# Palletizing robot arm with bag gripper

**Who and why**
- A rental firm sends arms to building-material plants for a season at a time. Crews change, the air is dusty, and units get knocked and driven into their stops.
- It wants one floor-standing arm that takes filled bags off a conveyor and stacks them on pallets.

**Work**
- 80 kg at the tool flange, gripper included. Load centre up to 100 mm off the flange axis and 250 mm below the flange face.
- Reach 2,061 mm from the swivel axis to the wrist centre.
- 180°/s on the main axes, 500°/s at the flange; swivel ±180°.
- 400 bags an hour: 25 kg, 280 × 480 mm, 90 to 130 mm thick.
- Set bags down at 150 to 1,300 mm above the floor, centred 1.1 to 1.65 m from the swivel axis, and tilt them 10° either way.

**Must fit**
- Conveyor: pick-up rollers Ø50 × 250 mm at 100 mm pitch. Between them it is clear for 60 mm below their tops, and beside them for 30 mm.
- Plinths that some plants already have: eight M20 on 400 × 320 and 230 × 385 mm; two 12 mm dowels, diagonally 195 mm from both centre lines.
- Tools to ISO 9409-1-80-6-M8.
- Existing control cabinet (200 V three-phase, 4.5 kVA) and 6 bar air.

**Limits**
- Floor area under the feet 750 × 750 mm; mass 850 kg, for the firm's crane truck.
- 0 to 45 °C, IP54.

**Hard use**
- Swivel and arm joints run into their end stops at full drive torque without harm.
- A gripped bag stays gripped if power or air fails.

**Business**
- 300 a year. Build cost aim €28,000 without cabinet.
- We are a mid-size machine builder with machining, gear cutting, sheet metal, welding, moulding and paint. Foundries, forges, spring makers and board assemblers supply us.

# The design

## What the pallet asks of the arm

The gripper below carries a bag 534 mm under the wrist centre. The shoulder axis stands 145 mm ahead of the swivel axis and 540 above the foot. Links of 870 and √(1,025² + 210²) = 1,046 mm then give the reach: 145 + 870 + 1,046 = 2,061 mm.

At 1.65 m out, the wrist can rise √(1,916² − 1,505²) = 1,186 mm above the shoulder. With the foot on the floor, a bag gets to 540 + 1,186 − 534 = 1,192 mm, which is too low. A 370 mm pedestal would make it 1,562, but would still leave a tilted bag above a neighbouring one about 32 mm out of reach. So the pedestal is 470 mm high, which makes it 1,662.

| Question | Chosen | Weighed against it | What settles it |
|---|---|---|---|
| Keeping bags level | Five axes in series, with a driven pitch axis | Parallelogram rods that hold the flange plumb | The rods can't give the 10° tilt |
| Height | Pedestal | Foot on the floor | 1,192 mm misses 1,300 |
| Pedestal | Welded tube | Casting | Cost aim: sawn tube needs no pattern |
| Shoulder load | Motor and springs | Motor alone | 1,550 N m left for acceleration, against 500 |
| Wrist motors | Behind the elbow | At the wrist | 11 kg would load the shoulder with 207 N m there, against about 100 |
| Holding bags | Jaws with tines | Suction cups | Dusty paper leaks, and a lost vacuum drops the bag |

## Torque, axis by axis

Estimated masses are 80 kg for the lower arm, 85 for the elbow with its motors, 20 for the forearm and 22 for the wrist. Stretched level, they load the shoulder with 9.81 × (80 × 0.44 + 85 × 0.95 + 20 × 1.4 + 22 × 1.92) = 1,830 N m. The payload adds 80 × 9.81 × 1.916 = 1,500.

| Axis | Needed, N m | Motor, ratio | Rated / peak, N m | Reducer, N m |
|---|---|---|---|---|
| Swivel | Acceleration only | 2.9 kW, 116 | 1,830 / 4,420 | 2,000 |
| Shoulder | 3,330, less 1,050 from the springs | 4.4 kW, 159 | 3,830 / 9,570 | 3,900 |
| Elbow | 1,220 | 2 kW, 150 | 1,600 / 4,090 | 1,600 |
| Pitch | 785 N × 0.172 m = 135 held; 80 kg × 20.3 m/s² × 0.425 m = 690 briefly, at full swivel speed and reach | 0.9 kW, 129 | 317 / 941 | 330 |
| Flange | 80 kg × 20.3 m/s² × 0.1 m = 162, briefly | 0.9 kW, 47 | 116 / 344 | 150 |

The swivel turns about 630 kg m² at full reach, so its peak torque brings it to 180°/s in 0.45 s. The fastest motor, at the shoulder, runs at 4,760 of its 5,000 rpm. The flange needs only about half its motor's peak torque, but the cost aim favours one size for both wrist axes.

All five reducers are bought cycloidal units whose own angular contact bearings carry the joints; a ball bearing also supports the wrist's left side.

## Springs behind the shoulder

Two nested springs, 109 N/mm together, pull a rod on a crank pin 72 mm from the shoulder axis. With the arm upright the pin lies level behind the axis, so the pull has no lever. At 90° forward the springs are 134 mm compressed: 14.6 kN × 72 mm = 1,050 N m.

Coil springs lose no pressure in storage, as a gas spring can. They sit in a closed can behind a snap ring, so the can comes off with its springs captive.

## Links: iron below, aluminium above

The lower arm is a ductile iron box, 210 × 102 mm with 10 mm faces. At the drive's peak it bears about 35 MPa. Stiffness decides the metal: in aluminium the same section would bend 2.4 times as much.

Ahead of the elbow each kilogram costs torque at two joints, so casing, forearm and wrist are aluminium. The forearm is Ø100 outside and Ø84 inside. At the elbow's peak it bears 3,910 N × 0.46 m / 49,300 mm³ = 36 MPa, 460 mm from the wrist.

## Two drives through one forearm

The wrist motors sit on the back of the elbow casing, close over the elbow axis. The pitch drive is a Ø35 tube, and the flange drive a Ø14 bar inside it. Between end bearings 850 mm apart the bar would whirl at about 2,340 rpm, yet it must run at 2,750. A needle bearing 200 mm from the tube's tail cures this: the longer span, 645 mm, whirls above 4,000 rpm.

Bevel and spur gears lead the flange drive across the pitch axis. Pitching therefore turns the flange a little, and the controller corrects it.

## Tines between the rollers

Each jaw has six tines, 40 mm wide at 100 mm pitch, which leaves 5 mm to the rollers on both sides. Behind the tines the blades are solid from 138 mm out, beyond the rollers' ends at 125. The blades stand 316 mm apart inside. A pad on an air cylinder presses the bag down on the tines, through a gap of 150 to 75 mm.

An Ø80 cylinder shuts each jaw with 3,010 N × 50 mm × cos 23° = 139 N m. Bag, pad and the swivel's 2.1 g at full reach ask an estimated 114. That is too little margin for a swung bag, since at 5 bar only about 115 are left. The jaws need Ø100 cylinders, which give 4,710 N × 50 mm × cos 23° = 217 N m. Their barrels are 113.5 mm square instead of 95.5: in the present places they would run into the frame plate and cover screws that hold the gripper to its adapter. How far the jaw pivots must drop, and how those screws are then reached, is still to be worked out. The tines are 4 mm thick and their tips dip 17 mm as they open, so a bag drops about 20 mm. Beside a bag already laid, the jaws must open above it, and the drop grows to about 150 mm.

## Materials and processes at 300 a year

| Pieces | Material | Process |
|---|---|---|
| Pedestal | S235 | Sawn and laser cut, welded, top faced afterwards |
| Base; motor plates | Cast iron | Sand cast, milled; turned from bar |
| Swivel head, lower arm | Ductile iron | Sand cast, milled |
| Elbow casing, forearm, wrist body | A356, T6 | Sand cast, milled |
| Forearm neck, wrist covers | 6061 | Turned or milled |
| Spur gears | 16MnCr5 | Hobbed, case-hardened, ground |
| Wrist drive shafts | 42CrMo4 | Turned, ground |
| Crank disc, tool flange, rod | C45 | Turned; rod laser cut and milled |
| Balancer can; piston; springs | S235; ductile iron; spring steel | Turned, can honed; turned; coiled and peened |
| Cable guides, covers, stop lever | S235 | Laser cut, some bent |
| Harness guard tube | Acetal | Turned |
| Gripper frame; jaws and pad | 6061; stainless 304 | Laser cut, then machined or bent |

Sand casting suits this volume, where die-casting tools would not pay. It asks for draft, 4 mm of stock on most machined faces, and cores that can be held. The lower arm's core needs two prints in the outer wall; the cable guide plates shut the windows that these leave.

## Stops that take a knock

A fixed swivel stop would cost about 17° of the turn. Instead the dog under the head pushes a lever that swings 16° either way between two blocks, which leaves the full ±180°. At peak torque the dog bears 4,420 / 0.214 = 20.7 kN. A full-speed crash crushes the soft lever, which one M20 screw holds.

Polyurethane buffers end the shoulder's and the elbow's travel; the wrist axes have no stops of their own, only the controller's limits. At peak the shoulder's bear 43 kN on Ø50, or 22 MPa.

## Cables and hoses

The main plugs sit on one plate at the back of the base. The harness rises through the hollow swivel drive and runs in conduit up the arm. Half a turn twists its free 505 mm by about 350°/m, or 490 if only the rising 370 mm takes it. The screened pairs bear 500, so their life is to be tested. The hoses usually bear 250, so before release they need a type made for such twist, or a longer free length.

## Building and servicing it

1. Weld, face and anchor the pedestal.
2. Join base, swivel reducer and head; bolt them down.
3. Fit the balancer, shoulder reducer and two motors, then the lower arm.
4. Add the elbow, then forearm and wrist, built on the bench.
5. Fit the gripper from below, lay the harness, grease, and set the zeros at the drilled marks.

An M12 screw in the balancer's cap slackens its rod for service. The head has M12 threads on both sides for lifting brackets.

## Check against the brief

- **Payload 80 kg:** met on rated holding torque at full stretch, also with the 135 N m that an offset and tilted load adds; gripper and bag weigh about 48 kg.
- **Reach:** met, 2,061 mm.
- **Speeds:** met by motor speed and ratio. Acceleration is to be tested, and so is the pitch drive with 80 kg at full swivel speed and reach, where it works far above its rated torque. The reducer's maker must confirm 690 N m on the 330 N m unit.
- **Swivel ±180°:** met.
- **400 bags an hour:** to be tested; I estimate 7 to 8 s of the 9 s allowed.
- **Bag size:** met up to 120 mm thick, with 316 mm between the blades. Thicker bags are to be tested: the jaw arms lean in there, so the bag's upper edges must be rounded. If a 130 mm bag catches, the redrawn arms must lean in higher up.
- **Stacking heights and tilt:** met as drawn, also above a neighbouring bag; the 150 mm drop there is to be tested with full bags. The farthest case is a tilted 130 mm bag released above a level neighbour at the far top corner, as the low end of the 540 mm jaws hangs 270 × sin 10° = 47 mm deeper. The wrist is then √(1,598² + 1,014²) = 1,893 mm from the shoulder, within its 1,916. The larger jaw cylinders may make the gripper about 30 mm deeper, but no more. The forearm works from about 13° up to 85° down, inside the pitch range.
- **Conveyor, plinth and tool interfaces:** met; the tine tips dip about 21 mm below the rollers' tops as they swing, within the 60 allowed between the rollers and the 30 beside them.
- **Cabinet:** to be tested; the motors total 11 kW, so they can't all run at rated power together. The power over a stacking cycle must be worked out against the 4.5 kVA, and accelerations lowered if it asks more.
- **Floor area:** met, the feet take 660 mm square. Above them the connector box overhangs by 47 mm plus its plugs, and the balancer swings about 550 mm behind the axis.
- **Mass:** met by estimate, 746 of 850 kg.
- **0 to 45 °C, IP54:** to be tested.
- **End stops at full torque:** missed on the swivel, else to be tested. Peak torque brings the swivel to full speed within ½ × 180°/s × 0.45 s = 40°, and then the stop crushes its lever. A full-speed crash may also mark the elbow's stop lugs; their stress has to be worked out, and the lugs thickened if need be. Question to the firm: is a new lever after such a crash acceptable? If not, the stop must be changed before release to take it unharmed. And does the firm count the pitch axis as an arm joint? Then it needs stops too.
- **Bag held on failure:** missed for a bag swung at full speed and reach, as the Ø80 cylinders leave about 115 N m at 5 bar against the 114 asked; else to be tested. Spring-return valves and a check valve keep the jaws shut.
- **Cost:** not costed; the tube pedestal and shared wrist motor serve it. All parts are still to be priced against the €28,000.

One corner is barred. With the arm laid back past 80° and the forearm slightly raised, the elbow would meet the balancer, and software alone can't guard a loaded spring can. The controller ends the travel at 72°, and at 74° the buffer meets the shoulder's rear stop. Pressed flat, the buffer gives way by its whole 12 mm at 222 mm from the axis, or 3°, so the stop holds the arm at 77°. Stacking never lays the arm that far back.

## Next steps

The model below still has the old jaw cylinders and the swivel stop's soft lever.

1. Redraw the gripper around the larger cylinders; no arm is released before that.
2. Get the firm's answers on the lever and the pitch axis, also before release.
3. Choose hoses made for the swivel's twist, or give them more free length, also before release.

design.py (build123d, millimetres) builds the pieces and their assembly, and ends with product, the parts list, where each made piece names the folder of its shop programs. Its other words: bodies: what moves as one, the first standing still; joins: how the copies of a body hold; joints: a tree, each at 0 in the pose drawn; loops: pins that close a linkage; couples: gears, screws, belts and cables; followers: pushed along until they touch; springs: their two ends; order: each copy with the way it comes from, and how far; show: about six seconds of the product at work; stands: false if it is held, hung or bolted down; mounted: what a wall, door or bench holds; pushed: stays until it is moved on; yearly: how many are made in a year; spec: the ratings, loads, sizes and flows of such a product; drives: what moves each axis; tools: tool points with their payload; harnesses: wires and cables with their ends, holds and runs, cut to length. Part 1 of 5:

FILE: design.py
"""Five-axis palletizing robot, 80 kg, 2061 mm reach, on a pedestal and with a bag gripper.

Each link has its own frame: x forward, y to the robot's left, z up.
"""
import functools
import math
from typing import NamedTuple

from build123d import *


UP, DOWN, LEFT, RIGHT, FORE, AFT = (0, 0, 1), (0, 0, -1), (0, 1, 0), (0, -1, 0), (1, 0, 0), (-1, 0, 0)
PITCH = {3: 0.5, 4: 0.7, 5: 0.8, 6: 1, 8: 1.25, 10: 1.5, 12: 1.75, 16: 2, 20: 2.5}
CLEAR = {3: 3.4, 4: 4.5, 5: 5.5, 6: 6.6, 8: 9, 10: 11, 12: 13.5, 16: 17.5, 20: 22}
CAP_HEAD = {3: (5.5, 2.5), 4: (7, 3), 5: (8.5, 4), 6: (10, 5), 8: (13, 6), 10: (16, 8), 12: (18, 10), 16: (24, 14), 20: (30, 17)}  # ISO 4762 head, key
BUTTON_HEAD = {4: (7.6, 2.2, 2.5), 5: (9.5, 2.75, 3), 6: (10.5, 3.3, 4), 8: (14, 4.4, 5)}  # ISO 7380 head, height, key
SLIP, REGISTER, TIGHT, BACKLASH = 0.04, 0.1, 0.04, 0.1  # off a small pilot, off a large one, on a pressed pin, off a tooth
BEARING_FIT, GEAR_FIT, SEAL_FIT = 0.01, 0.02, 0.25  # interference of bearing rings (k5, M7), of keyed gears, and of rubber-cased seals
PLUG, PLUG_PITCH = 10, 1  # grease plugs, DIN 908
DRILL_POINT = 140
TAP_RUNOUT = 3  # pitches drilled past a blind thread
REAM_RUNOUT, REAM_STOCK = 2, 0.2


class Holes(NamedTuple):
    """Like holes with their mouths at the points. seat: diameter and height of a counterbore or spot face over the mouth; fine: a fine thread's pitch; lead: the chamfer at the mouth."""
    at: list
    out: tuple
    d: float
    depth: float
    kind: str = "drill"
    blind: bool = False
    seat: tuple = None
    fine: float = None
    lead: float = 0

    @property
    def pitch(self):
        return self.fine or PITCH[self.d]


class Bore(NamedTuple):
    """A round cut, depth under and rise over the point. core: the diameter that is open before; lead: the chamfer at its mouth."""
    at: tuple
    out: tuple
    d: float
    depth: float
    core: float = 0
    rise: float = 0
    lead: float = 0


class Spigot(NamedTuple):
    """A round pilot with its end at the point, cut out of a boss of diameter raw."""
    at: tuple
    out: tuple
    d: float
    depth: float
    raw: float
    lead: float = 1


class Flat(NamedTuple):
    """A faced rectangle about the point, open on all sides, with rise of stock on it."""
    at: tuple
    out: tuple
    length: float
    width: float
    rise: float


class Teeth(NamedTuple):
    module: float
    count: int
    z0: float
    z1: float

    @property
    def r(self):
        return self.module * self.count / 2

    @property
    def tip(self):
        return self.r + self.module


class Bevel(NamedTuple):
    """A straight bevel gear with its apex at the origin. back: from the apex to the hub's end."""
    module: float
    count: int
    mate: int
    face: float
    bore: float
    hub: float
    back: float


class Key(NamedTuple):
    """A parallel key. sunk: how deep it lies in the shaft."""
    width: float
    height: float
    length: float
    sunk: float


class Motor(NamedTuple):
    """A servo motor with its flange face at z = 0 and its shaft along +z."""
    side: float
    corner_d: float
    flange_t: float
    pilot_d: float
    screw_circle: float
    screw: int
    shaft_d: float
    shaft_l: float
    key: Key
    end_screw: int
    length: float
    plug: int


class Reducer(NamedTuple):
    """A cycloidal reducer with its case's seat at z = 0 and its output face at z = face."""
    flange_d: float
    flange_t: float
    pilot_d: float
    pilot_l: float
    body_d: float
    body_l: float
    carrier_d: float
    face: float
    case_screw: int
    case_screws: tuple
    carrier_screw: int
    carrier_screws: tuple


class Spring(NamedTuple):
    """A compression spring, with the heights of its seats on the balancer's plate and on its piston."""
    wire: float
    outside: float
    coils: float
    free: float
    on_plate: float
    on_piston: float


class Strip(NamedTuple):
    """Bent sheet: its underside follows the path in x and z, and it is width wide about y = 0."""
    path: list
    width: float
    t: float
    holes: list


def facing(at, out, turn=0):
    """The plane through a point whose z is out; its x is the frame's x, or its y where out lies along x."""
    x = Vector(LEFT if abs(out[0]) > 0.99 else FORE)
    x = (x - Vector(out) * x.dot(Vector(out))).rotate(Axis((0, 0, 0), out), turn)
    return Plane(origin=at, x_dir=x, z_dir=out)


def polar(r, angle):
    return r * math.cos(math.radians(angle)), r * math.sin(math.radians(angle))


def spots(at, out, places):
    """Points of the plane through at, in the frame."""
    return [tuple(facing(at, out).from_local_coords(p)) for p in places]


def circle(d, count, start=0):
    return [polar(d / 2, start + k * 360 / count) for k in range(count)]


def in_row(count, pitch, v):
    return [((k - (count - 1) / 2) * pitch, v) for k in range(count)]


def corners(length, width):
    return [(i * length / 2, j * width / 2) for i in (-1, 1) for j in (-1, 1)]


def oblong(u0, u1, v0, v1, r=0):
    return [(u0, v0, r), (u1, v0, r), (u1, v1, r), (u0, v1, r)]


def centred(length, width, r=0, at=(0, 0)):
    return oblong(at[0] - length / 2, at[0] + length / 2, at[1] - width / 2, at[1] + width / 2, r)


def mirrored(half):
    """An outline from its half on the side of +u, which runs upward."""
    return half + [(-p[0], *p[1:]) for p in half[::-1] if p[0]]


def groups(d, spread, start):
    """Three groups of screws, one on each post of a reducer's carrier."""
    return [polar(d / 2, start + k * 120 + a) for k in range(3) for a in spread]


def tapped(at, out, d, depth):
    return Holes(at, out, d, depth, "tap", True)


def grease_port(at, out, depth, seat=None):
    return Holes([at], out, PLUG, depth, "tap", seat=seat, fine=PLUG_PITCH)


def zero_mark(at, out):
    """A drilled dot. The two at a joint stand in line with the lower arm upright, the forearm level ahead and the flange down."""
    return Holes([at], out, 5, 2, blind=True)


def passing(at, out, screw, depth, sunk=0):
    """Clearance holes for a screw, with a counterbore that rises by sunk."""
    return Holes(at, out, CLEAR[screw], depth, seat=(CAP_HEAD[screw][0] + (2 if screw > 6 else 1), sunk) if sunk else None)


def level(z, places):
    return [(*p, z) for p in places]


# ================================================================ sizes
# Outlines run anticlockwise through corners (u, v); a third number rounds the corner, or chamfers it if it is negative.
# Turned profiles are such outlines of (radius, height).

# ---------------------------------------------------------------- axes
PEDESTAL_H = 470
SHOULDER_X, SHOULDER_Z, ARM_L, ELBOW_RISE, FOREARM_L, WRIST_L = 145, 540, 870, 210, 1025, 175
SWIVEL_POSE, SHOULDER_POSE, FOREARM_DIP, FLANGE_POSE = 38, -10, 41, -30
ELBOW_POSE, PITCH_POSE = FOREARM_DIP - SHOULDER_POSE, 90 - FOREARM_DIP
SWIVEL_RANGE, SHOULDER_RANGE, FLANGE_RANGE = (-180, 180), (-72, 135), (-360, 360)
ELBOW_RANGE = (-115, 80)  # against the lower arm; against the horizon the forearm works from 35 up to 160 down
PITCH_RANGE = (-85, 125)  # against the forearm: from 15 past plumb with the forearm 160 down, to plumb with it 35 up
STOCK, DRAFT = 4, 1.5  # on sand castings

# ---------------------------------------------------------------- motors, reducers, bearings and seals
SHOULDER_MOTOR = Motor(180, 230, 18, 114.3, 200, 12, 35, 45, Key(10, 8, 28, 5), 8, 228, 40)
SWIVEL_MOTOR = SHOULDER_MOTOR._replace(length=200)
ELBOW_MOTOR = Motor(130, 165, 12, 110, 145, 8, 24, 40, Key(8, 7, 22, 4), 8, 194, 23)
WRIST_MOTOR = Motor(100, 134, 10, 95, 115, 8, 19, 35, Key(6, 6, 18, 3.5), 6, 195, 23)
MOTOR_PILOT_L, MOTOR_KEY_Z, GEAR_HUB_Z = 3, 7, 5
STATOR_SHARE, BRAKE_SHARE = 0.62, 0.84  # of a motor's length, from its flange
S_MOTOR_ANGLE, S_MOTOR_TURN = 122, 8
S_REDUCER = Reducer(354, 27, 290, 30, 304, 69, 272, 76, 12, circle(326, 16, 11.25), 12, groups(232, (-27, -9, 9, 27), S_MOTOR_ANGLE + 60))
L_REDUCER = Reducer(326, 20, 276, 26, 282, 97, 250, 105, 12, circle(304, 16, 11.25), 12, groups(204, (-21, -7, 7, 21), 90) + groups(156, (-10, 10), 90))
U_REDUCER = Reducer(244, 20, 196, 25, 202, 58, 172, 65, 10, circle(222, 16, 11.25), 12, groups(134, (-20, 0, 20), 30) + groups(88, (0,), 30))
B_REDUCER = Reducer(150, 16, 100, 6, 118, 34, 112, 47, 6, circle(134, 12, 15), 6, circle(96, 16, 11.25))
T_REDUCER = Reducer(124, 10, 95, 23, 100, 19, 92, 24, 5, circle(112, 8, 22.5), 6, [polar(34, a + k) for k in (90, 270) for a in (-42, -18, 18, 42)])
S_PINS, L_PINS, U_PINS, B_RATIO, T_RATIO = 52, 40, 40, 41, 33
# A reducer's three cranks run in phase, so the teeth of its sun and of one crank gear add up to a multiple of three.
S_PINION, S_WHEEL, S_SUN, S_PLANET = Teeth(2, 40, 60, 78), Teeth(2, 100, 43, 57), Teeth(1.5, 54, 0, 18), Teeth(1.5, 48, 0, 16)
L_PINION, L_PLANET = Teeth(1.5, 17, 88, 106), Teeth(1.5, 67, 0, 16)
U_PINION, U_PLANET = Teeth(1, 19, 66, 80), Teeth(1, 71, 0, 12)
B_PINION, B_WHEEL = Teeth(1.5, 27, 51, 67), Teeth(1.5, 53, 0, 14)
T_PINION, T_WHEEL, WRIST_WHEEL = Teeth(1.5, 33, 27, 43), Teeth(1.5, 47, 0, 14), Teeth(1.5, 56, 0, 12)
S_PLANET_Z, L_PLANET_Z, U_PLANET_Z = 65, -6, 1
S_CRANK_L, L_CRANK_L, U_CRANK_L = 88, 100, 56
WRIST_GREASE_WAYS = circle(42, 8)
B_BEVEL_PINION, B_BEVEL_WHEEL, MITRE = Bevel(2, 25, 40, 11, 25, 36, 54), Bevel(2, 40, 25, 11, 20, 44, 42), Bevel(1.5, 24, 24, 7, 12, 21, 26)
SMALL_KEY, WHEEL_KEY, LOW_KEY = Key(4, 4, 10, 2.5), Key(4, 4, 16, 2.5), Key(6, 4, 14, 2.5)  # DIN 6885
MITRE_KEY_Z, WHEEL_KEY_Z, PINION_KEY_Z = 20, 33, 45
BEARING_6310, BEARING_6815, BEARING_6808, BEARING_6906, BEARING_6901, BEARING_6001 = (50, 110, 27), (75, 95, 10), (40, 52, 7), (30, 47, 9), (12, 24, 6), (12, 28, 8)
BAR_BUSH, STEADY_NEEDLES, CRANK_NEEDLES, PISTON_BUSH = (14, 18, 12), (14, 20, 16), (45, 55, 20), (25, 28, 20)
BIG_SEAL, ELBOW_SEAL, CRANK_SEAL, SHAFT_SEAL, PITCH_SEAL = (50, 72, 12.5), (42, 60, 12.5), (230, 260, 15), (34, 44, 7), (40, 52, 7)
O_CORD, O_GROOVE, O_RING_Z = 3.1, (4.2, 2.5), -7  # JIS B 2401 G series, on the reducers' pilots
LOCK_WASHER = (6.4, 11, 0.7)  # DIN 6798, which bites through the paint
FOREARM_WASHER = (10.5, 18, 1.6)  # ISO 7092
SHOULDER_BUFFER, ELBOW_BUFFER, BUFFER_STUD = (50, 12), (40, 30), (10, 12)  # polyurethane; a drive's peak torque presses them with 20 MPa
CLAMP_SCREW_SPAN, MOUNT_SPAN = 52, 50  # of the large cable clamps (DIN 3015-1, group 5) and the small ones

# ---------------------------------------------------------------- base
FOOT_T, FOOT_RELIEF, FOOT_EDGE, BASE_TOP = 30, 6, 230, 188
FOOT_CORNER = [(211, 92, 25), (227.5, 122, 25), (227.5, 227.5, 55), (100, 227.5, 25), (70, 211, 25)]
FOOT_HALF = FOOT_CORNER + [(-x, y, r) for x, y, r in FOOT_CORNER[::-1]]
FOOT = FOOT_HALF + [(-x, -y, r) for x, y, r in FOOT_HALF]
FOOT_PAD = [(170, 128, 8), (225, 128, 8), (225, 225, 54), (100, 225, 8), (96, 186, 8)]
DATUM_LUG_Y = (135, 165)
DRUM = [(0, 20), (203, 20), (202.5, 30.5), (192, 31.5, 10), (180, BASE_TOP + STOCK), (0, BASE_TOP + STOCK)]
DRUM_PAD, DRUM_PAD_FACE = oblong(160, 210, -42, 42), [(0, 20), (197, 20), (185, 176, 3), (0, 176)]  # one toward each corner of the foot
DRUM_ROOM = [(0, -30), (148, -30), (150, FOOT_RELIEF), (150, 26), (171, 28, 10), (162, 150, 12), (141, 158), (139, 225), (0, 225)]
BOX_BACK, BOX_FRONT, BOX_W, BOX_TOP, BOX_NECK_TOP, BOX_MID, BOX_WALL = -377, -212, 280, 215, 170, 111, 12
BOX_MOUTH, BOX_FLOOR, BASE_CLAMP_X, EARTH_AT = (232, 162), 18, -245, (BOX_FRONT - 16, -90, 180)
BOX_ROOM = [(BOX_BACK + 18, BOX_FLOOR, 6), (-225, BOX_FLOOR, 10), (-205, 28, 10), (-90, 28), (-90, 140), (-185, BOX_NECK_TOP - BOX_WALL, 10), (BOX_FRONT - 16, BOX_NECK_TOP - BOX_WALL, 10),
            (BOX_FRONT - 16, BOX_TOP - 16, 6), (BOX_BACK + 18, BOX_TOP - 16, 6)]
BOX_PADS, BOX_PAD, BOX_PAD_TOP = [(-324, y) for y in (-118, 118)], (84, 24, 8), BOX_TOP + 3
BOX_BOSS_AT, BOX_BOSS = (-305, -80), (34, 1.5)
BOX_PAD_THREADS = tapped([(x + k * 28, y, BOX_PAD_TOP) for x, y in BOX_PADS for k in (-1, 1)], UP, 8, 10)  # for a cable guard
BASE_BOLTS = corners(400, 320) + corners(230, 385)
BASE_DOWELS = [(195, -195), (-195, 195)]
PLATE_SCREWS = corners(254, 186) + [(0, 93), (0, -93), (127, 0), (-127, 0)]
BOTTOM_D, BOTTOM_Z, BOTTOM_SCREWS = 400, 9, circle(376, 8, 22.5)
LEVER_X, LEVER_Z, LEVER_THREAD = -340, 218, 25
STOP_BLOCK_X, STOP_BLOCK_Y, STOP_BLOCK, SWIVEL_MARK_Y = -252, 78, (40, 60, 28), 58
SWITCH_Y, SWITCH_Z, SWITCH_SCREWS = 196, 160, [(-12, 0), (12, 0)]
BASE_CLAMP_SCREWS = [(BASE_CLAMP_X, k * CLAMP_SCREW_SPAN / 2) for k in (-1, 1)]
BASE_CLAMP_HOLES = passing(level(FOOT_RELIEF + 1, BASE_CLAMP_SCREWS), DOWN, 6, BOX_FLOOR - FOOT_RELIEF - 1, 1)
EARTH_THREAD = Holes([EARTH_AT], AFT, 6, 14, "tap")  # it faces the box's mouth
BASE_CUTS = [
    *[Flat((x, y, 0), DOWN, 140, 100, STOCK) for x, y in corners(320, 353)],
    Bore((0, 0, BOTTOM_Z), DOWN, BOTTOM_D, 0, core=296, rise=BOTTOM_Z),
    tapped(level(BOTTOM_Z, BOTTOM_SCREWS), DOWN, 5, 10),
    BASE_CLAMP_HOLES,
    Holes(level(0, BASE_DOWELS), DOWN, 12, FOOT_T + 2, "ream"),
    Bore((0, 0, BASE_TOP), UP, 366, 0, core=278, rise=STOCK),
    Bore((0, 0, BASE_TOP), UP, S_REDUCER.pilot_d, 34, core=278, lead=1),
    tapped(level(BASE_TOP, S_REDUCER.case_screws), UP, 12, 21),
    passing(level(0, BASE_BOLTS), DOWN, 20, FOOT_T + 2),
    Holes(level(FOOT_T + 3, BASE_BOLTS), UP, 38, 3, "plunge"),
    Bore((LEVER_X, 0, LEVER_Z), UP, 64, 0, rise=STOCK),
    Holes([(LEVER_X, 0, LEVER_Z)], UP, 20, LEVER_THREAD, "tap"),
    zero_mark((STOP_BLOCK_X - 6, SWIVEL_MARK_Y, BOX_TOP - 1 + STOP_BLOCK[2]), UP),
    Flat((BOX_BACK, 0, BOX_MID), AFT, BOX_W + 6, 216, 2 * STOCK),
    tapped(spots((BOX_BACK, 0, BOX_MID), AFT, PLATE_SCREWS), AFT, 6, 11),
    Flat((FOOT_EDGE, 150, 18), FORE, 50, 40, 8), Flat((-150, -FOOT_EDGE, 18), RIGHT, 50, 40, 8),
    Bore((0, SWITCH_Y, 152), LEFT, 72, 0, rise=7),
    tapped(spots((0, SWITCH_Y, SWITCH_Z), LEFT, SWITCH_SCREWS), LEFT, 5, 12),
]

# ---------------------------------------------------------------- swivel head
HEAD_SPLIT = -10  # the parting, and the plane in which the balancer works
HEAD_UNDER, HEAD_PLATE_TOP, HEAD_ROOF, HEAD_SEATS, HEAD_HALF_W = 260, 286, 330, 335, 234
HEAD_PLATE = [(238, HEAD_SPLIT), (232, 110, 130), (120, 226, 60), (-130, 226, 60), (-246, 105, 130), (-252, HEAD_SPLIT),
              (-246, -125, 110), (-130, -226, 60), (125, -226, 40), (236, -55, 60)]
S_MOTOR_AT = polar(S_PINION.r + S_WHEEL.r, S_MOTOR_ANGLE)
S_MOTOR_SCREWS = circle(SWIVEL_MOTOR.screw_circle, 4, 45 + S_MOTOR_TURN)
GEAR_ROOF = [(136, HEAD_SPLIT), (132, 72, 70), (36, 134, 30), (24, 214, 36), (-172, 214, 36), (-180, HEAD_SPLIT), (-178, -40, 30), (-80, -136, 110), (132, -136, 120)]
SHOULDER_R, SHOULDER_FACE, SHOULDER_WALL = 172, -70, 25
SHOULDER_DRUM = [(0, SHOULDER_FACE - STOCK), (SHOULDER_R - 2, SHOULDER_FACE - STOCK), (SHOULDER_R, HEAD_SPLIT), (SHOULDER_R - 1, SHOULDER_WALL, 16),
                 (128, SHOULDER_WALL, 4), (126.5, 50, 4), (115, 50), (114, SHOULDER_WALL + STOCK), (0, SHOULDER_WALL + STOCK)]
UPRIGHT = [(46, 276), (226, 276), (290, 308, 10), (236, 362, 22), (290, 462), (54, 462)]
CROWN_LUG = [(SHOULDER_X - 34, 700), (SHOULDER_X + 34, 700), (SHOULDER_X + 14, 737, 10), (SHOULDER_X - 14, 737, 10)]
UPRIGHT_Y, NOSE_Y, SHOULDER_STOP_Y = (-32, 8), -68, -100
NOSE = [(204, 277), (224, 277), (288, 308, 10), (235, 361, 22), (252, 410), (208, 390)]
NECK_HALF_W, NECK_BORE_HALF_W = 27, 16
NECK = [(-180, 450), (30, 450), (62, 672), (-25, 630, 110), (-180, 630)]
NECK_BORE = [(-250, 484), (60, 456), (60, 624), (-250, 596)]
NECK_POST = [(-232, 276), (-100, 276), (-112, 410, 40), (-70, 460), (-176, 460), (-186, 380, 40)]
BALANCER_D, BALANCER_BORE, BALANCER_FRONT, BALANCER_SPIGOT = 203, 190, -184, 18
BALANCER_FLANGE = [(0, -218), (BALANCER_D / 2, -214), (BALANCER_D / 2, -176, 6), (0, -171)]
CRANK_R, ROD_NIPPLE_Y = 72, 37
GUSSET = [(0, 450), (40, 442), (102, 388)]  # how far out, how high
GUSSET_X, GUSSET_T = (82, 204), 20
FORK_RIB_X, FORK_RIB_W, FORK_RIB_TOP, FORK_THREAD_Z = 105, 40, 329, (276.5, 316.5)
FRONT_STOP = [(252, 287, 8), (291, 308, 8), (235, 364, 8), (211, 336, 8)]
REAR_STOP = [(-128, 444, 8), (-70, 444, 8), (-52, 542, 4), (-114, 560, 4)]  # meets the buffer at 74 back, and holds at 77 with it flat: past 80 the elbow could meet the balancer
S_CARRIER_TOP = BASE_TOP + S_REDUCER.face
S_ROOM_D, S_ROOM_TOP, S_PLATE_PILOT, S_PILOT_FLOOR, S_POCKET_D, S_POCKET_FLOOR = 210, 296, 130, 300, 94, 273
CRANK_ROOM = [(0, -100), (124, -100), (126, SHOULDER_FACE), (125, 7, 8), (53, 7), (51, 60), (0, 60)]
GUARD_TUBE_D, GUARD_TUBE_BORE = 66, 58
DOG_X, DOG_POCKET, DOG_BOSS, MOTOR_CLAMP_AT = 214, (36, 38), centred(46, 76, 22, (-1, 4)), (55, 165)
OUTRIGGER_SCREWS = [(-FORK_RIB_X, y) for y in range(-210, -119, 30)]
BALANCER_SCREW_WAYS = (LEFT, UP, RIGHT)
BALANCER_SCREW_X = BALANCER_FRONT - BALANCER_SPIGOT / 2


def on_shoulder(y):
    return SHOULDER_X, y, SHOULDER_Z


def on_balancer(x, way=UP, r=0):
    return x, HEAD_SPLIT + r * way[1], SHOULDER_Z + r * way[2]


S_MOTOR_THREADS = Holes(spots((*S_MOTOR_AT, HEAD_SEATS), UP, S_MOTOR_SCREWS), UP, 12, 21, "tap", True, (28, STOCK))
BRACKET_THREADS = Holes(level(HEAD_SEATS, OUTRIGGER_SCREWS) + spots((*MOTOR_CLAMP_AT, HEAD_SEATS), UP, circle(MOUNT_SPAN, 2)), UP, 8, 17, "tap", True, (26, STOCK))
# The swivel's grease goes down a post of the carrier to the reducer's floor, rises through cranks and bearings, and leaves by the gear room's roof
S_INLET_ANGLE = S_MOTOR_ANGLE - 60
S_INLET, S_OUTLET = polar(120, S_INLET_ANGLE), (-22, -94)
SWIVEL_GREASE = [grease_port((*at, HEAD_SEATS), UP, HEAD_SEATS - S_ROOM_TOP, (26, STOCK)) for at in (S_OUTLET, S_INLET)]
S_INLET_WAY = Holes([(*S_INLET, S_CARRIER_TOP)], DOWN, PLUG - PLUG_PITCH, S_ROOM_TOP - S_CARRIER_TOP)
CRANK_GREASE = grease_port((SHOULDER_X - CRANK_R - ROD_NIPPLE_Y, SHOULDER_WALL, SHOULDER_Z), LEFT, 18)  # the balancer rod's nipple lies behind it with the arm upright
S_POCKET = Bore((*S_MOTOR_AT, S_PILOT_FLOOR), UP, S_POCKET_D, S_PILOT_FLOOR - S_POCKET_FLOOR)  # clears the pinion by 4
CROWN_MARK = zero_mark((SHOULDER_X, HEAD_SPLIT + 10, 726), LEFT)
HEAD_CUTS = [
    Flat((-7, 0, HEAD_UNDER), DOWN, 500, 472, 12),
    Bore((0, 0, HEAD_UNDER), DOWN, S_REDUCER.carrier_d, S_CARRIER_TOP - HEAD_UNDER, core=196, lead=1),
    Bore((0, 0, HEAD_UNDER), DOWN, S_ROOM_D, S_ROOM_TOP - HEAD_UNDER, core=54),
    Bore((*S_MOTOR_AT, HEAD_SEATS), UP, 156, 0, core=110, rise=STOCK),
    Bore((*S_MOTOR_AT, HEAD_SEATS), UP, S_PLATE_PILOT, HEAD_SEATS - S_PILOT_FLOOR, core=84, lead=1),
    Bore((0, 0, S_ROOM_TOP), DOWN, BEARING_6815[1], 2 * BEARING_6815[2], core=54, lead=0.5),
    Bore((0, 0, S_ROOM_TOP + 20), DOWN, 88, 2, core=54),
    Bore((0, 0, S_ROOM_TOP + 22), DOWN, GUARD_TUBE_D, 14, core=54, lead=1),
    tapped(level(S_CARRIER_TOP, S_REDUCER.carrier_screws), DOWN, 12, 25),
    Bore((DOG_X, 0, HEAD_UNDER), DOWN, *DOG_POCKET, lead=0.5),
    tapped([(DOG_X, 0, HEAD_UNDER + DOG_POCKET[1])], DOWN, 12, 22),
    Bore((*MOTOR_CLAMP_AT, HEAD_SEATS), UP, 84, 0, rise=STOCK),
    BRACKET_THREADS, *SWIVEL_GREASE, S_INLET_WAY,
    Bore(on_shoulder(SHOULDER_FACE), RIGHT, 2 * SHOULDER_R + 2, 0, core=246, rise=STOCK),
    Bore(on_shoulder(SHOULDER_FACE), RIGHT, L_REDUCER.pilot_d, 28, core=246, lead=1),
    Bore(on_shoulder(SHOULDER_FACE + 28), RIGHT, CRANK_SEAL[1], 18, core=246, lead=1),
    tapped(spots(on_shoulder(SHOULDER_FACE), RIGHT, L_REDUCER.case_screws), RIGHT, 12, 28),
    *[Flat((x, way[1] * HEAD_HALF_W, 294), way, 50, 90, 12) for way in (RIGHT, LEFT) for x in (-FORK_RIB_X, FORK_RIB_X)],
    *[tapped([(x, way[1] * HEAD_HALF_W, z) for x in (-FORK_RIB_X, FORK_RIB_X) for z in FORK_THREAD_Z], way, 12, 20) for way in (RIGHT, LEFT)],  # for the lifting brackets
    zero_mark((-248.6, SWIVEL_MARK_Y, HEAD_UNDER + 9), AFT),
    Bore(on_shoulder(SHOULDER_WALL), LEFT, 236, 0, core=100, rise=26),
    Bore(on_shoulder(SHOULDER_WALL), LEFT, SHOULDER_MOTOR.pilot_d, 20, core=100, lead=0.5),
    Holes(spots(on_shoulder(SHOULDER_WALL), LEFT, circle(SHOULDER_MOTOR.screw_circle, 4, 45)), LEFT, 12, 18, "tap"),
    CRANK_GREASE,
    Bore(on_balancer(BALANCER_FRONT - BALANCER_SPIGOT), AFT, 206, 0, core=24, rise=16),
    Spigot(on_balancer(BALANCER_FRONT - BALANCER_SPIGOT), AFT, BALANCER_BORE - REGISTER, BALANCER_SPIGOT, BALANCER_D + 3),
    *[tapped([on_balancer(BALANCER_SCREW_X, way, BALANCER_BORE / 2)], way, 8, 16) for way in BALANCER_SCREW_WAYS],
]

# ---------------------------------------------------------------- lower arm
ARM_SPLIT, ARM_WALL = -184, 10
# height, half width, outer face, inner face, radius of the outer and of the inner edges
ARM_ROWS = [(20, 150, -208, -108, 14, 12), (60, 148, -216, -108, 16, 12), (110, 139, -243, -108, 22, 12), (180, 123, -245, -108, 24, 12), (255, 110, -245, -109, 24, 12),
            (345, 106, -246, -134, 24, 12), (430, 105, -270, -158, 24, 12), (500, 105, -272, -170, 24, 12), (640, 105, -272, -170, 24, 12), (700, 107, -272, -152, 24, 12),
            (765, 112, -268, -147, 24, 12), (845, 117, -200, -147, 12, 12), (865, 117, -191, -147, 6, 12)]
ARM_ROOM_Z = (128, 778)
SHOULDER_HUB = [(0, -213), (152, -213, 14), (169.8, ARM_SPLIT - 8, 14), (170, ARM_SPLIT), (168, -104, 3), (0, -104)]
ELBOW_HUB = [(0, -193), (124.7, -193, 7), (125, ARM_SPLIT), (124, -143, 2), (120, -143), (119, -122, 3), (0, -122)]
SHOULDER_POCKET = [(0, -169), (143, -169, 4), (145, -104), (144, -70), (0, -70)]
ELBOW_POCKET = [(0, -139), (102, -139, 2), (103, -121), (0, -121)]
L_CARRIER_Y, ELBOW_FACE = SHOULDER_FACE - L_REDUCER.face, -80
U_CARRIER_Y = ELBOW_FACE - U_REDUCER.face
SHOULDER_BLOCK, SHOULDER_BUFFER_AT = (42, 188, 256, -45), (41, -74, 222)  # half width, from, to, face
ELBOW_BLOCK_X, ELBOW_BLOCK, ELBOW_BUFFER_AT = 10, (24, 690, 736, -100), (22.8, -122, 713)  # it passes the balancer's cap with the arm laid back
ELBOW_BLOCK_RIB = [(-110, -196), (110, -196), (110, -140), (-110, -140)]  # inside, from wall to wall
EDGE_PADS, EDGE_PAD_Y = [oblong(100, 130, 725, 770, 5), oblong(-122, -98, 672, 715, 5), [(-132, 186, 5), (-100, 186, 5), (-100, 240, 5), (-122, 240, 5)]], (-200, -166)
HUB_LEDGES = [Bore(at, RIGHT, 92, 0, core=68, rise=45) for at in spots((0, -149, ARM_L), RIGHT, [polar(161, 90 + a) for a in (-29, 29)])]
CORE_HOLE_Z, CORE_HOLE_D, ARM_INNER = 545, 40, -170
GUIDE_SEATS = [(-253, 195), (-280, 468)]  # the cable guides' faces, and the height of their clamps
GUIDE_SCREW_RISE, GUIDE_SCREW_SPAN = 78, 90
# Two prints in the cope hold the core down. Each leaves a window in a seat, which the guide plate shuts
GUIDE_SEAT, CORE_WINDOW = oblong(-62, 62, -15, GUIDE_SCREW_RISE + 15, 10), centred(96, 46, 14, (0, GUIDE_SCREW_RISE / 2))
L_ARM_HOLES = passing(spots((0, L_CARRIER_Y - 25, 0), RIGHT, L_REDUCER.carrier_screws), RIGHT, 12, 25, 46)
U_ARM_HOLES = passing(spots((0, U_CARRIER_Y - 35, ARM_L), RIGHT, U_REDUCER.carrier_screws), RIGHT, 12, 35, 76)
# Grease enters a reducer through its carrier's middle, passes the input gears and the cranks, and leaves at a crank's end.
SHOULDER_PORT_Z, ELBOW_PORT_Z = (-58, 0), (ARM_L + 66, ARM_L + 16)  # outlet, inlet
ARM_GREASE = [grease_port((0, y, z), RIGHT, seat - y, (20, STOCK)) for y, seat, heights in ((-210, L_CARRIER_Y, SHOULDER_PORT_Z), (-190, U_CARRIER_Y, ELBOW_PORT_Z)) for z in heights]
SHOULDER_BUFFERS = [Holes([(way[0] * SHOULDER_BUFFER_AT[0], *SHOULDER_BUFFER_AT[1:])], way, BUFFER_STUD[0], 14, "tap") for way in (FORE, AFT)]
ELBOW_BUFFERS = [tapped([(ELBOW_BLOCK_X + way[0] * ELBOW_BUFFER_AT[0], *ELBOW_BUFFER_AT[1:])], way, BUFFER_STUD[0], 15) for way in (FORE, AFT)]
HUB_THREADS = tapped(spots((0, SHOULDER_HUB[0][1], 0), RIGHT, [polar(136, a) for a in (0, 180, 240, 300)]), RIGHT, 8, 14)  # for the user's brackets; screws blank them
ARM_EDGE_HOLES = [*SHOULDER_BUFFERS, *ELBOW_BUFFERS, zero_mark((-124.5, -155, ARM_L), AFT)]
ARM_CUTS = [
    # the hubs clear the reducers' cases and screw heads by 3 and more, measured from the carriers' seats
    Bore((0, -106, 0), LEFT, 348, 0, core=284, rise=STOCK),
    *[Bore((0, y, 0), LEFT, L_REDUCER.body_d + 12, 20, core=276) for y in (-105, -125, -145)],
    Bore((0, -165, 0), LEFT, L_REDUCER.body_d + 12, 6),
    Bore((0, -141, ARM_L), LEFT, U_REDUCER.body_d + 8, 0, rise=20),
    Bore((0, -171, 0), LEFT, L_REDUCER.carrier_d, -171 - L_CARRIER_Y, lead=1),
    Bore((0, -141, ARM_L), LEFT, U_REDUCER.carrier_d, -141 - U_CARRIER_Y, lead=1),
    Holes([(0, U_CARRIER_Y, z - 6) for z in ELBOW_PORT_Z], LEFT, 24, 4, "plunge"),
    zero_mark((0, SHOULDER_BLOCK[3], 206), LEFT),
    Bore((0, ARM_INNER, CORE_HOLE_Z), LEFT, CORE_HOLE_D, ARM_WALL + 2, core=30),
    *[Flat((0, y, z + GUIDE_SCREW_RISE / 2), RIGHT, 130, GUIDE_SCREW_RISE + 36, STOCK) for y, z in GUIDE_SEATS],
    *HUB_LEDGES, L_ARM_HOLES, U_ARM_HOLES, HUB_THREADS, *ARM_GREASE,
    *[Holes([(k * span / 2, y, z + rise) for k in (-1, 1)], RIGHT, d, 22, "tap") for d, span, rise in ((6, CLAMP_SCREW_SPAN, 0), (8, GUIDE_SCREW_SPAN, GUIDE_SCREW_RISE)) for y, z in GUIDE_SEATS],
]

# ---------------------------------------------------------------- elbow casing
ELBOW_CUP_D, ELBOW_CUP_FLOOR, ELBOW_PLATE_PILOT, ELBOW_PLATE_SCREWS = 216, -30, 124, circle(188, 6)
ELBOW_DRUM = [(0, ELBOW_FACE - STOCK), (127, ELBOW_FACE - STOCK), (129, 0), (128.6, 10, 5), (118, 10, 2), (117, 32, 4), (0, 32)]
ELBOW_CORE = [(0, -110), (93, -110), (94, -57, 3), (58, -57), (58, ELBOW_CUP_FLOOR + STOCK), (104, ELBOW_CUP_FLOOR + STOCK, 3), (105, 32), (104, 60), (0, 60)]
GEAR_CASE_BACK, GEAR_CASE_FRONT, GEAR_CASE_R = 90, 320, 125
MOTOR_PAD = (222, 108)
GEAR_CASE = [(0, GEAR_CASE_BACK + 1), (GEAR_CASE_R, GEAR_CASE_BACK + 9, 4), (GEAR_CASE_R, 218, 30), (82, 284, 30), (80, GEAR_CASE_FRONT + 2.5), (0, GEAR_CASE_FRONT + 7.5)]
GEAR_ROOM = [(0, 108), (18, 108, 4), (24, 114, 4), (113, 114, 10), (113, 213, 20), (68, 282, 10), (46, 284), (46, 360), (0, 362)]
PINION_HOLE_D, GEAR_ROOM_PRINT = 56, oblong(GEAR_CASE_BACK - 50, GEAR_CASE_BACK - 5, ELBOW_RISE - 34, ELBOW_RISE + 34)
GEAR_ROOM_HALF_W = 100  # leaves metal behind the side pads' threads
CASING_WEB = [(0, -40), (74, -102), (218, 16, 70), (246, 180), (100, 180), (100, 108, 16), (0, 108)]
CASING_WEB_Y = (-75, 24)
WEB_BLEND = 16  # all round the web's root on the gear case, which carries the forearm
WEB_POCKET, WEB_POCKET_Y = [(114, -52, 9), (204, 22, 50), (216, 82, 10), (100, 82, 9), (126, 14, 100)], -48
# The lugs that the elbow's buffers meet just past each end of its range, along the lower arm and across it; each is a buttress behind its face
ELBOW_LUG_Y, ELBOW_LUG = (-64, -142), (oblong(130, 185, 65, 138, 6), oblong(132, 183, 67, 92, 6))
REAR_LUG = [(125, 45, 5), (179, 45, 3), (179, 71, 5), (62, 125, 3), (101, 87, 100)]
REAR_TOE_Y, REAR_TOE = (-72, -102), ([(132, 8, 4), (176, 32, 4), (176, 68, 4), (120, 68, 4)], [(129, 48, 4), (175, 48, 4), (175, 67, 4), (124, 67, 4)])
ELBOW_EAR = [(114, -10), (181, 29, 6), (181, 71.5, 6), (50, 132, 20), (20, 114)]
EAR_POCKET, EAR_POCKET_DEPTH = [(133, 16, 5), (166, 37, 5), (166, 64, 5), (92, 98, 4), (116, 67, 40)], 44
WRIST_MOTOR_Y = T_PINION.r + T_WHEEL.r
NECK_PILOT, FOREARM_SCREWS, FOREARM_DOWEL = 100, [polar(64, 45 + 90 * k + a) for k in range(4) for a in (-14, 14)], [(0, 64)]
TOP_PAD_Z, TOP_PAD_X, SIDE_PAD_Y = 337, 162, 128
HOOD_SCREWS = [(TOP_PAD_X + x, y) for x, y in corners(108, 110)]
TOP_CLAMP_Y = -40
SIDE_PAD_AT, SIDE_PAD_SCREWS, GUIDE_LEAN = (172, 208), [(-22, 0), (22, 0)], 50


def on_forearm(x, y=0):
    return x, y, ELBOW_RISE


RIGHT_PAD = facing((SIDE_PAD_AT[0], -SIDE_PAD_Y, SIDE_PAD_AT[1]), RIGHT, GUIDE_LEAN - 90)
LEFT_PAD = facing((SIDE_PAD_AT[0], SIDE_PAD_Y, SIDE_PAD_AT[1]), LEFT)
CASING_GREASE = [grease_port((126, way[1] * SIDE_PAD_Y, ELBOW_RISE + 30 * way[1] - 8), way, SIDE_PAD_Y - GEAR_ROOM_HALF_W) for way in (LEFT, RIGHT)]
CASING_CUTS = [
    Bore((0, ELBOW_FACE, 0), RIGHT, 260, 0, core=180, rise=STOCK),
    Bore((0, ELBOW_FACE, 0), RIGHT, U_REDUCER.pilot_d, 26, core=112, lead=1),
    Bore((0, ELBOW_FACE + 26, 0), RIGHT, U_REDUCER.carrier_d + 2, 4, core=112),
    tapped(spots((0, ELBOW_FACE, 0), RIGHT, U_REDUCER.case_screws), RIGHT, 10, 23),
    Bore((0, ELBOW_CUP_FLOOR, 0), LEFT, ELBOW_CUP_D, 0, core=112, rise=63),
    Bore((0, ELBOW_CUP_FLOOR, 0), LEFT, ELBOW_PLATE_PILOT, 22, core=112, lead=1),
    tapped(spots((0, ELBOW_CUP_FLOOR, 0), LEFT, ELBOW_PLATE_SCREWS), LEFT, 10, 16.5),
    *[cut for pad, way in ((RIGHT_PAD, RIGHT), (LEFT_PAD, LEFT)) for cut in (
        Flat((160, way[1] * SIDE_PAD_Y, ELBOW_RISE), way, 124, 110, 10),
        tapped([tuple(pad.from_local_coords(p[::-1])) for p in SIDE_PAD_SCREWS], way, 8, 18))],
    *CASING_GREASE,
    zero_mark((-127.6, -66, 0), AFT),
    Flat(on_forearm(GEAR_CASE_BACK), AFT, 230, 112, 6),
    *[cut for y in (-WRIST_MOTOR_Y, WRIST_MOTOR_Y) for cut in (
        Bore(on_forearm(GEAR_CASE_BACK, y), AFT, WRIST_MOTOR.pilot_d, 4, lead=0.5),
        Bore(on_forearm(GEAR_CASE_BACK + 4, y), AFT, PINION_HOLE_D, 21))],
    tapped([p for y in (-WRIST_MOTOR_Y, WRIST_MOTOR_Y) for p in spots(on_forearm(GEAR_CASE_BACK, y), AFT, circle(WRIST_MOTOR.screw_circle, 4, 45))], AFT, 8, 17),
    Bore(on_forearm(GEAR_CASE_FRONT), FORE, 166, 0, core=88, rise=7),
    Bore(on_forearm(GEAR_CASE_FRONT), FORE, NECK_PILOT, 38, core=88, lead=1),
    tapped(spots(on_forearm(GEAR_CASE_FRONT), FORE, FOREARM_SCREWS), FORE, 10, 23),
    Holes(spots(on_forearm(GEAR_CASE_FRONT), FORE, FOREARM_DOWEL), FORE, 8, 11, "ream", True),
    Flat((TOP_PAD_X, 0, TOP_PAD_Z), UP, 140, 150, 7),
    tapped(level(TOP_PAD_Z, HOOD_SCREWS + [(TOP_PAD_X + k * CLAMP_SCREW_SPAN / 2, TOP_CLAMP_Y) for k in (-1, 1)]), UP, 6, 14),
]

# ---------------------------------------------------------------- forearm, with the wrist centre as its origin
FOREARM_ROOT, FOREARM_FLANGE_T, FOREARM_FLANGE_R, FOREARM_PILOT = 405 - FOREARM_L, 15, 78, 92
# place, right side, left side, half height
FOREARM_ROWS = [(FOREARM_ROOT + 8, -54, 54, 54), (-540, -53, 53, 53), (-460, -50, 50, 50), (-300, -50, 50, 50), (-175, -50, 50, 50), (-145, -50, 48, 44),
                (-112, -51, 42, 37), (-80, -54, 39, 36), (-30, -54, 38, 36)]  # the right side runs on into the pitch reducer's flange
FOREARM_ROOM = [(0, FOREARM_ROOT - 50), (42, FOREARM_ROOT - 50), (42, -170, 40), (16, -112, 20), (16, 100), (0, 100)]
FOREARM_RIB, FOREARM_RIB_W = [(FOREARM_ROOT + 6, 30), (-470, 30), (-470, 44), (FOREARM_ROOT + 6, 75)], 32
PITCH_FACE, PITCH_LEFT, PITCH_NOSE, PITCH_R = -66, 45, 47, 56
PITCH_HEAD = [(0, PITCH_FACE - 7.5), (75, PITCH_FACE - 2.5), (75, -43, 5), (PITCH_R, -42, 4), (PITCH_R, PITCH_LEFT + 2.5), (0, PITCH_LEFT + 6.5)]
PITCH_ROOM = [(0, -100), (38, -100), (38, -20, 4), (20, -18), (20, 80), (0, 80)]
MOUNT_PAD_X, MOUNT_PAD_Z = (611.5 - FOREARM_L, 811.5 - FOREARM_L), 57
FOREARM_COLLAR = [(0, -16), (47, -16), (53, -6, 6), (53, 6, 6), (47, 16), (0, 16)]  # round the front pad
NOSE_BORE, SEAL_RING_L = 55, 9
FOREARM_HOLES = passing(spots((FOREARM_ROOT, 0, 0), FORE, FOREARM_SCREWS), AFT, 10, FOREARM_FLANGE_T)
PITCH_GREASE = grease_port((0, -4, PITCH_R - 3), UP, 25, (18, 4))
FOREARM_CUTS = [
    Bore((FOREARM_ROOT, 0, 0), AFT, 2 * FOREARM_FLANGE_R + 4, 0, core=80, rise=8),
    Bore((FOREARM_ROOT, 0, 0), AFT, FOREARM_PILOT, 10, core=80, lead=1),
    FOREARM_HOLES,
    Holes(spots((FOREARM_ROOT, 0, 0), FORE, FOREARM_DOWEL), AFT, 8, 11, "ream", True),
    Bore((0, PITCH_FACE, 0), RIGHT, 154, 0, core=72, rise=6),
    Bore((0, PITCH_FACE, 0), RIGHT, B_REDUCER.pilot_d, 7, core=72, lead=0.5),
    Bore((0, PITCH_FACE + 7, 0), RIGHT, 86, 44, core=36),
    Bore((0, -15, 0), RIGHT, 62, 42, core=36),
    tapped(spots((0, PITCH_FACE, 0), RIGHT, B_REDUCER.case_screws), RIGHT, 6, 16),
    Bore((0, PITCH_LEFT, 0), LEFT, 2 * PITCH_R + 4, 0, core=36, rise=6),
    Bore((0, PITCH_LEFT, 0), LEFT, BEARING_6808[1], BEARING_6808[2] + PITCH_SEAL[2], core=36, lead=0.5),
    Bore((0, PITCH_LEFT - 14, 0), LEFT, 48, 5, core=36),
    Bore((PITCH_NOSE, 0, 0), FORE, 64, 0, core=28, rise=10),
    Bore((PITCH_NOSE, 0, 0), FORE, NOSE_BORE, PITCH_NOSE + B_BEVEL_PINION.back, core=28, lead=0.5),
    Holes([(-B_BEVEL_PINION.back, 0, 0)], FORE, 40, 75, "plunge"),
    Holes([(-B_BEVEL_PINION.back, 0, 0)], FORE, BEARING_6906[1], 2 * BEARING_6906[2] + SEAL_RING_L, "bore", lead=1),
    *[Flat((x, 0, MOUNT_PAD_Z), UP, 40, 84, STOCK) for x in MOUNT_PAD_X],
    tapped([(x, k * MOUNT_SPAN / 2, MOUNT_PAD_Z) for x in MOUNT_PAD_X for k in (-1, 1)], UP, 8, 16),
    PITCH_GREASE,
    zero_mark((0, -56, 75), UP),
]

# ---------------------------------------------------------------- wrist body, with the flange toward -z
WRIST_BOTTOM, WRIST_RING_R, WRIST_RING_BORE, WRIST_RING_Y = -137, 92, 154, (-100, -72)
WRIST_CENTRES, SIDE_CASE_Y, SIDE_FLOOR, SIDE_ROOM_D = 2 * WRIST_WHEEL.r, (47, 86), 57, 91
WRIST_CHEEK = [(72, WRIST_BOTTOM - 5), (90.5, -14)]
WRIST_BRIDGE = [(70, WRIST_BOTTOM - 4), (74, -104, 14), (42, -80, 14)]
WRIST_ROOF = [(68.5, WRIST_BOTTOM - 5), (71, -105, 16), (12, -58.5, 20)]
SIDE_CASE_HALF_W, SIDE_CASE_R = 53, 24
SIDE_CASE = [(SIDE_CASE_HALF_W + 0.7, WRIST_BOTTOM - 4), (SIDE_CASE_HALF_W + 0.7, SIDE_CASE_HALF_W + 0.7, SIDE_CASE_R)]
WRIST_ROOM = [(0, -150), (44, -150), (43, -117, 3), (18, -117), (17, -94, 3), (0, -94)]
COVER_SCREWS = [(k * x, z) for x, z in ((40, 40), (43, -WRIST_CENTRES / 2), (43, -126)) for k in (-1, 1)]
CARTRIDGE_D, CARTRIDGE_CIRCLE = 42, 54
RING_SCREWS, CARTRIDGE_SCREWS = circle(169, 12, 15), circle(CARTRIDGE_CIRCLE, 4, 45)
# Inlet and outlet of the lower mitre pair and the turn reducer, and the outlet of the side case
WRIST_GREASE = [*[grease_port((x, WRIST_RING_Y[0], -103), RIGHT, 10) for x in (-14, 14)], grease_port((0, 72, WRIST_BOTTOM), DOWN, 9)]
WRIST_MARK = zero_mark((0, -80, WRIST_RING_R + 0.6), UP)
WRIST_CUTS = [
    Flat((0, -7, WRIST_BOTTOM), DOWN, 154, 200, 10),
    Bore((0, 0, WRIST_BOTTOM), DOWN, T_REDUCER.pilot_d, 24, core=32, lead=0.5),
    Bore((0, 0, WRIST_BOTTOM + 24), DOWN, 44, 23),
    tapped(level(WRIST_BOTTOM, T_REDUCER.case_screws), DOWN, 5, 12),
    Flat((0, WRIST_RING_Y[0], -24), RIGHT, 190, 240, STOCK),
    Bore((0, WRIST_RING_Y[0], 0), RIGHT, WRIST_RING_BORE, 29, core=142, lead=0.5),
    tapped(spots((0, WRIST_RING_Y[0], 0), RIGHT, RING_SCREWS), RIGHT, 5, 14),
    Flat((0, SIDE_CASE_Y[1], -43), LEFT, 112, 200, 10),
    *[Bore((0, SIDE_CASE_Y[1], z), LEFT, SIDE_ROOM_D, SIDE_CASE_Y[1] - SIDE_FLOOR) for z in (0, -WRIST_CENTRES)],
    Bore((0, SIDE_FLOOR, 0), LEFT, CARTRIDGE_D, 11, lead=0.5),
    Bore((0, SIDE_FLOOR, -WRIST_CENTRES), LEFT, CARTRIDGE_D, 50, lead=0.5),
    Holes(spots((0, SIDE_FLOOR, 0), LEFT, CARTRIDGE_SCREWS), LEFT, 5, 10, "tap"),
    tapped(spots((0, SIDE_FLOOR, -WRIST_CENTRES), LEFT, CARTRIDGE_SCREWS), LEFT, 5, 12),
    tapped([(x, SIDE_CASE_Y[1], z) for x, z in COVER_SCREWS], LEFT, 5, 12),
    Holes([port.at[0] for port in WRIST_GREASE[:2]], RIGHT, PLUG - PLUG_PITCH, 92),
    *WRIST_GREASE,
]

# ---------------------------------------------------------------- pedestal
PEDESTAL_TOP, PEDESTAL_TOP_T, PEDESTAL_HOLE = 520, 23, 280  # the top is faced after welding
LEG, LEG_WALL, LEG_R, LEG_SPAN = 100, 5, 8, 380
FOOT_PLATE, FOOT_PLATE_T, FOOT_PLATE_SPAN, LEG_VENT = 200, 12, 460, 12
ANCHORS, ANCHOR_D = [(-65, 68), (0, 68), (68, 68), (68, 0), (68, -65)], 16
LEG_L, RAIL_L, RAIL_W = PEDESTAL_H - PEDESTAL_TOP_T - FOOT_PLATE_T, LEG_SPAN - LEG, 80
UPPER_RAIL_H, UPPER_RAIL_Z, LOWER_RAIL_H, LOWER_RAIL_Z = 120, 365, 80, 110
RAIL_VENT = 6
PEDESTAL_CUTS = [Holes(level(0, BASE_BOLTS), UP, 20, PEDESTAL_TOP_T, "tap"), Holes(level(0, BASE_DOWELS), UP, 12, PEDESTAL_TOP_T, "ream"),
                 Holes(level(0, BASE_CLAMP_SCREWS), UP, 14, PEDESTAL_TOP_T)]  # a driver reaches the harness clamp's screws through these

# ---------------------------------------------------------------- covers and stops of the base
BOTTOM_T, PLATE_T, PLATE_SIZE = 2, 4, (272, 204)
MAIN_SOCKET_AT, MAIN_SOCKET, MAIN_WINDOW, MAIN_SCREWS = (25, -12), (70, 104), (46, 80), corners(58, 92)
USER_SOCKET_AT, USER_SOCKET_D, USER_FLANGE_D, USER_SCREWS = (-83, -57), 24, 41, [(-17, 17), (17, -17)]
AIR_AT, AIR_D, BUS_GLAND_AT = [(86, -7), (86, -42)], 14, (86, 29)
BONDING_SCREWS = [(-53, -73), (35, -73)]  # for the cell's earth straps
SPARE_SCREWS = [(-36, 29), (-91, -9)]  # for the user's cable clips
PORT_AT, PORT_SIZE, PORT_WINDOW, PORT_SCREWS = (-80, 60), 44, 22, corners(32, 32)
BOARD_AT, BOARD_SIZE, BOARD_T, BOARD_HOLES, STANDOFF = (-62, 2), (88, 56), 1.6, corners(78, 46), (4.2, 10)
BOARD_SOCKETS = [(0, 0), (-21, -10), (0, -10), (21, -10), (-11, -20), (11, -20)]
CELL_AT, CELL_PEGS = (0, 16), [(-23.2, 6), (23.2, -6)]
ENCODER_NETS = {axis: ["+5V", "GND", f"{axis}_DATA", f"{axis}_NDATA", "BAT", "SHIELD"] for axis in "SLUBT"}  # the sixth conductor is the screen's drain wire
TRUNK_NETS = ["+5V", "GND", *(net for nets in ENCODER_NETS.values() for net in nets[2:4]), "SHIELD"]
LEVER, LEVER_T, LEVER_HOLE, LEVER_SWING = [(-28, -29, 24), (152, -12, 10), (152, 12, 10), (-28, 29, 24)], 20, 30.6, 16
STOP_COLLAR = [(10.5, 0), (15, 0, -0.5), (15, 21.2), (22, 21.2), (22, 24, -0.5), (10.5, 24)]
# The dog stands in the head at its full diameter, and bears 5 kN m; in a crash the soft lever is crushed between it and a block, and is replaced.
STOP_DOG = [(CLEAR[12] / 2, -DOG_POCKET[1]), ((DOG_POCKET[0] - SLIP) / 2, -DOG_POCKET[1], -1), ((DOG_POCKET[0] - SLIP) / 2, 36, -1), (10, 36), (10, 23), (CLEAR[12] / 2, 23)]

# ---------------------------------------------------------------- swivel drive
CENTRE_GEAR_Z, CENTRE_BORE = 236, 68
CENTRE_GEAR = [(CENTRE_BORE / 2, 0, -0.5), (S_SUN.tip, 0), (S_SUN.tip, S_WHEEL.z0), (S_WHEEL.tip, S_WHEEL.z0), (S_WHEEL.tip, S_WHEEL.z1), (40.5, S_WHEEL.z1),
               (40.5, 60), (BEARING_6815[0] / 2, 60), (BEARING_6815[0] / 2, 80, -0.5), (CENTRE_BORE / 2, 80, -0.5)]
CENTRE_NECK = (77, S_SUN.z1, S_WHEEL.z0)  # grooves are (diameter, from, to)
GUARD_R, GUARD_BARB = (GUARD_TUBE_D - REGISTER) / 2, 0.75  # the head's roof is caught between a collar and a barb
GUARD_TUBE = [(GUARD_TUBE_BORE / 2, 0, 2), (GUARD_R, 0, -1), (GUARD_R, 164.2), (GUARD_R + GUARD_BARB, 165), (GUARD_R + GUARD_BARB, 179.4), (GUARD_R - 0.3, 182), (GUARD_R - 0.3, 212, -0.5),
              (GUARD_TUBE_BORE / 2, 212, 2)]
GUARD_WAIST = (2 * GUARD_R, 166, 178.2)
GUARD_TUBE_Z, GUARD_CORD, GUARD_GROOVES = 152, 2, [(63, z, z + 2.7) for z in (16, 171)]  # its O-rings shut the grease room off from the cables
S_PLATE_T, S_BEARING_Z = 20, 26
S_BEARING_SEAT = (BEARING_6310[1] + SLIP) / 2  # the motor's shaft alone locates the pinion: the outer ring slides, 1 off the shoulder
S_PLATE = [(SWIVEL_MOTOR.pilot_d / 2, 0, -0.5), (SWIVEL_MOTOR.corner_d / 2, 0), (SWIVEL_MOTOR.corner_d / 2, S_PLATE_T), ((S_PLATE_PILOT - REGISTER) / 2, S_PLATE_T),
           ((S_PLATE_PILOT - REGISTER) / 2, 53, -1), (S_BEARING_SEAT, 53, -1), (S_BEARING_SEAT, S_BEARING_Z - 1), (48, S_BEARING_Z - 1), (48, 21), (30, 21), (30, 17.5),
           (BIG_SEAL[1] / 2, 17.5), (BIG_SEAL[1] / 2, 4, -0.5), (SWIVEL_MOTOR.pilot_d / 2, 4)]
S_PLATE_HOLES = passing(level(0, circle(SWIVEL_MOTOR.screw_circle, 4, 45)), DOWN, 12, S_PLATE_T)


def input_gear(motor, hub_d, hub_end, teeth):
    """The blank of a pinion that sits on a motor's shaft, held by a screw through its tip."""
    bore, screw = (motor.shaft_d + SLIP / 2) / 2, CLEAR[motor.end_screw] / 2
    return [(bore, GEAR_HUB_Z, -0.5), (hub_d / 2, GEAR_HUB_Z, -1), (hub_d / 2, hub_end, -1 if hub_d > 2 * teeth.tip else 0), (teeth.tip, hub_end), (teeth.tip, teeth.z1),
            (screw, teeth.z1), (screw, motor.shaft_l), (bore, motor.shaft_l)]


S_INPUT = input_gear(SWIVEL_MOTOR, BIG_SEAL[0], 53, S_PINION)
S_TIP_BORE = (16, 10)
S_INPUT[3:6] = [(31, 53), (31, S_PINION.z0), (S_PINION.tip, S_PINION.z0), (S_PINION.tip, S_PINION.z1), (S_TIP_BORE[0] / 2, S_PINION.z1),
                *[(d / 2, S_PINION.z1 - S_TIP_BORE[1]) for d in (S_TIP_BORE[0], CLEAR[8])]]
S_CIRCLIP = (47, S_BEARING_Z - 2.15, S_BEARING_Z)  # DIN 471
L_INPUT, L_NECK = input_gear(SHOULDER_MOTOR, BIG_SEAL[0], 64, L_PINION), (21.5, 64, L_PINION.z0)
U_INPUT, U_NECK = input_gear(ELBOW_MOTOR, ELBOW_SEAL[0], 45, U_PINION), (16.3, 45, U_PINION.z0)
T_INPUT, B_INPUT = (input_gear(WRIST_MOTOR, 32, teeth.z0, teeth) for teeth in (T_PINION, B_PINION))
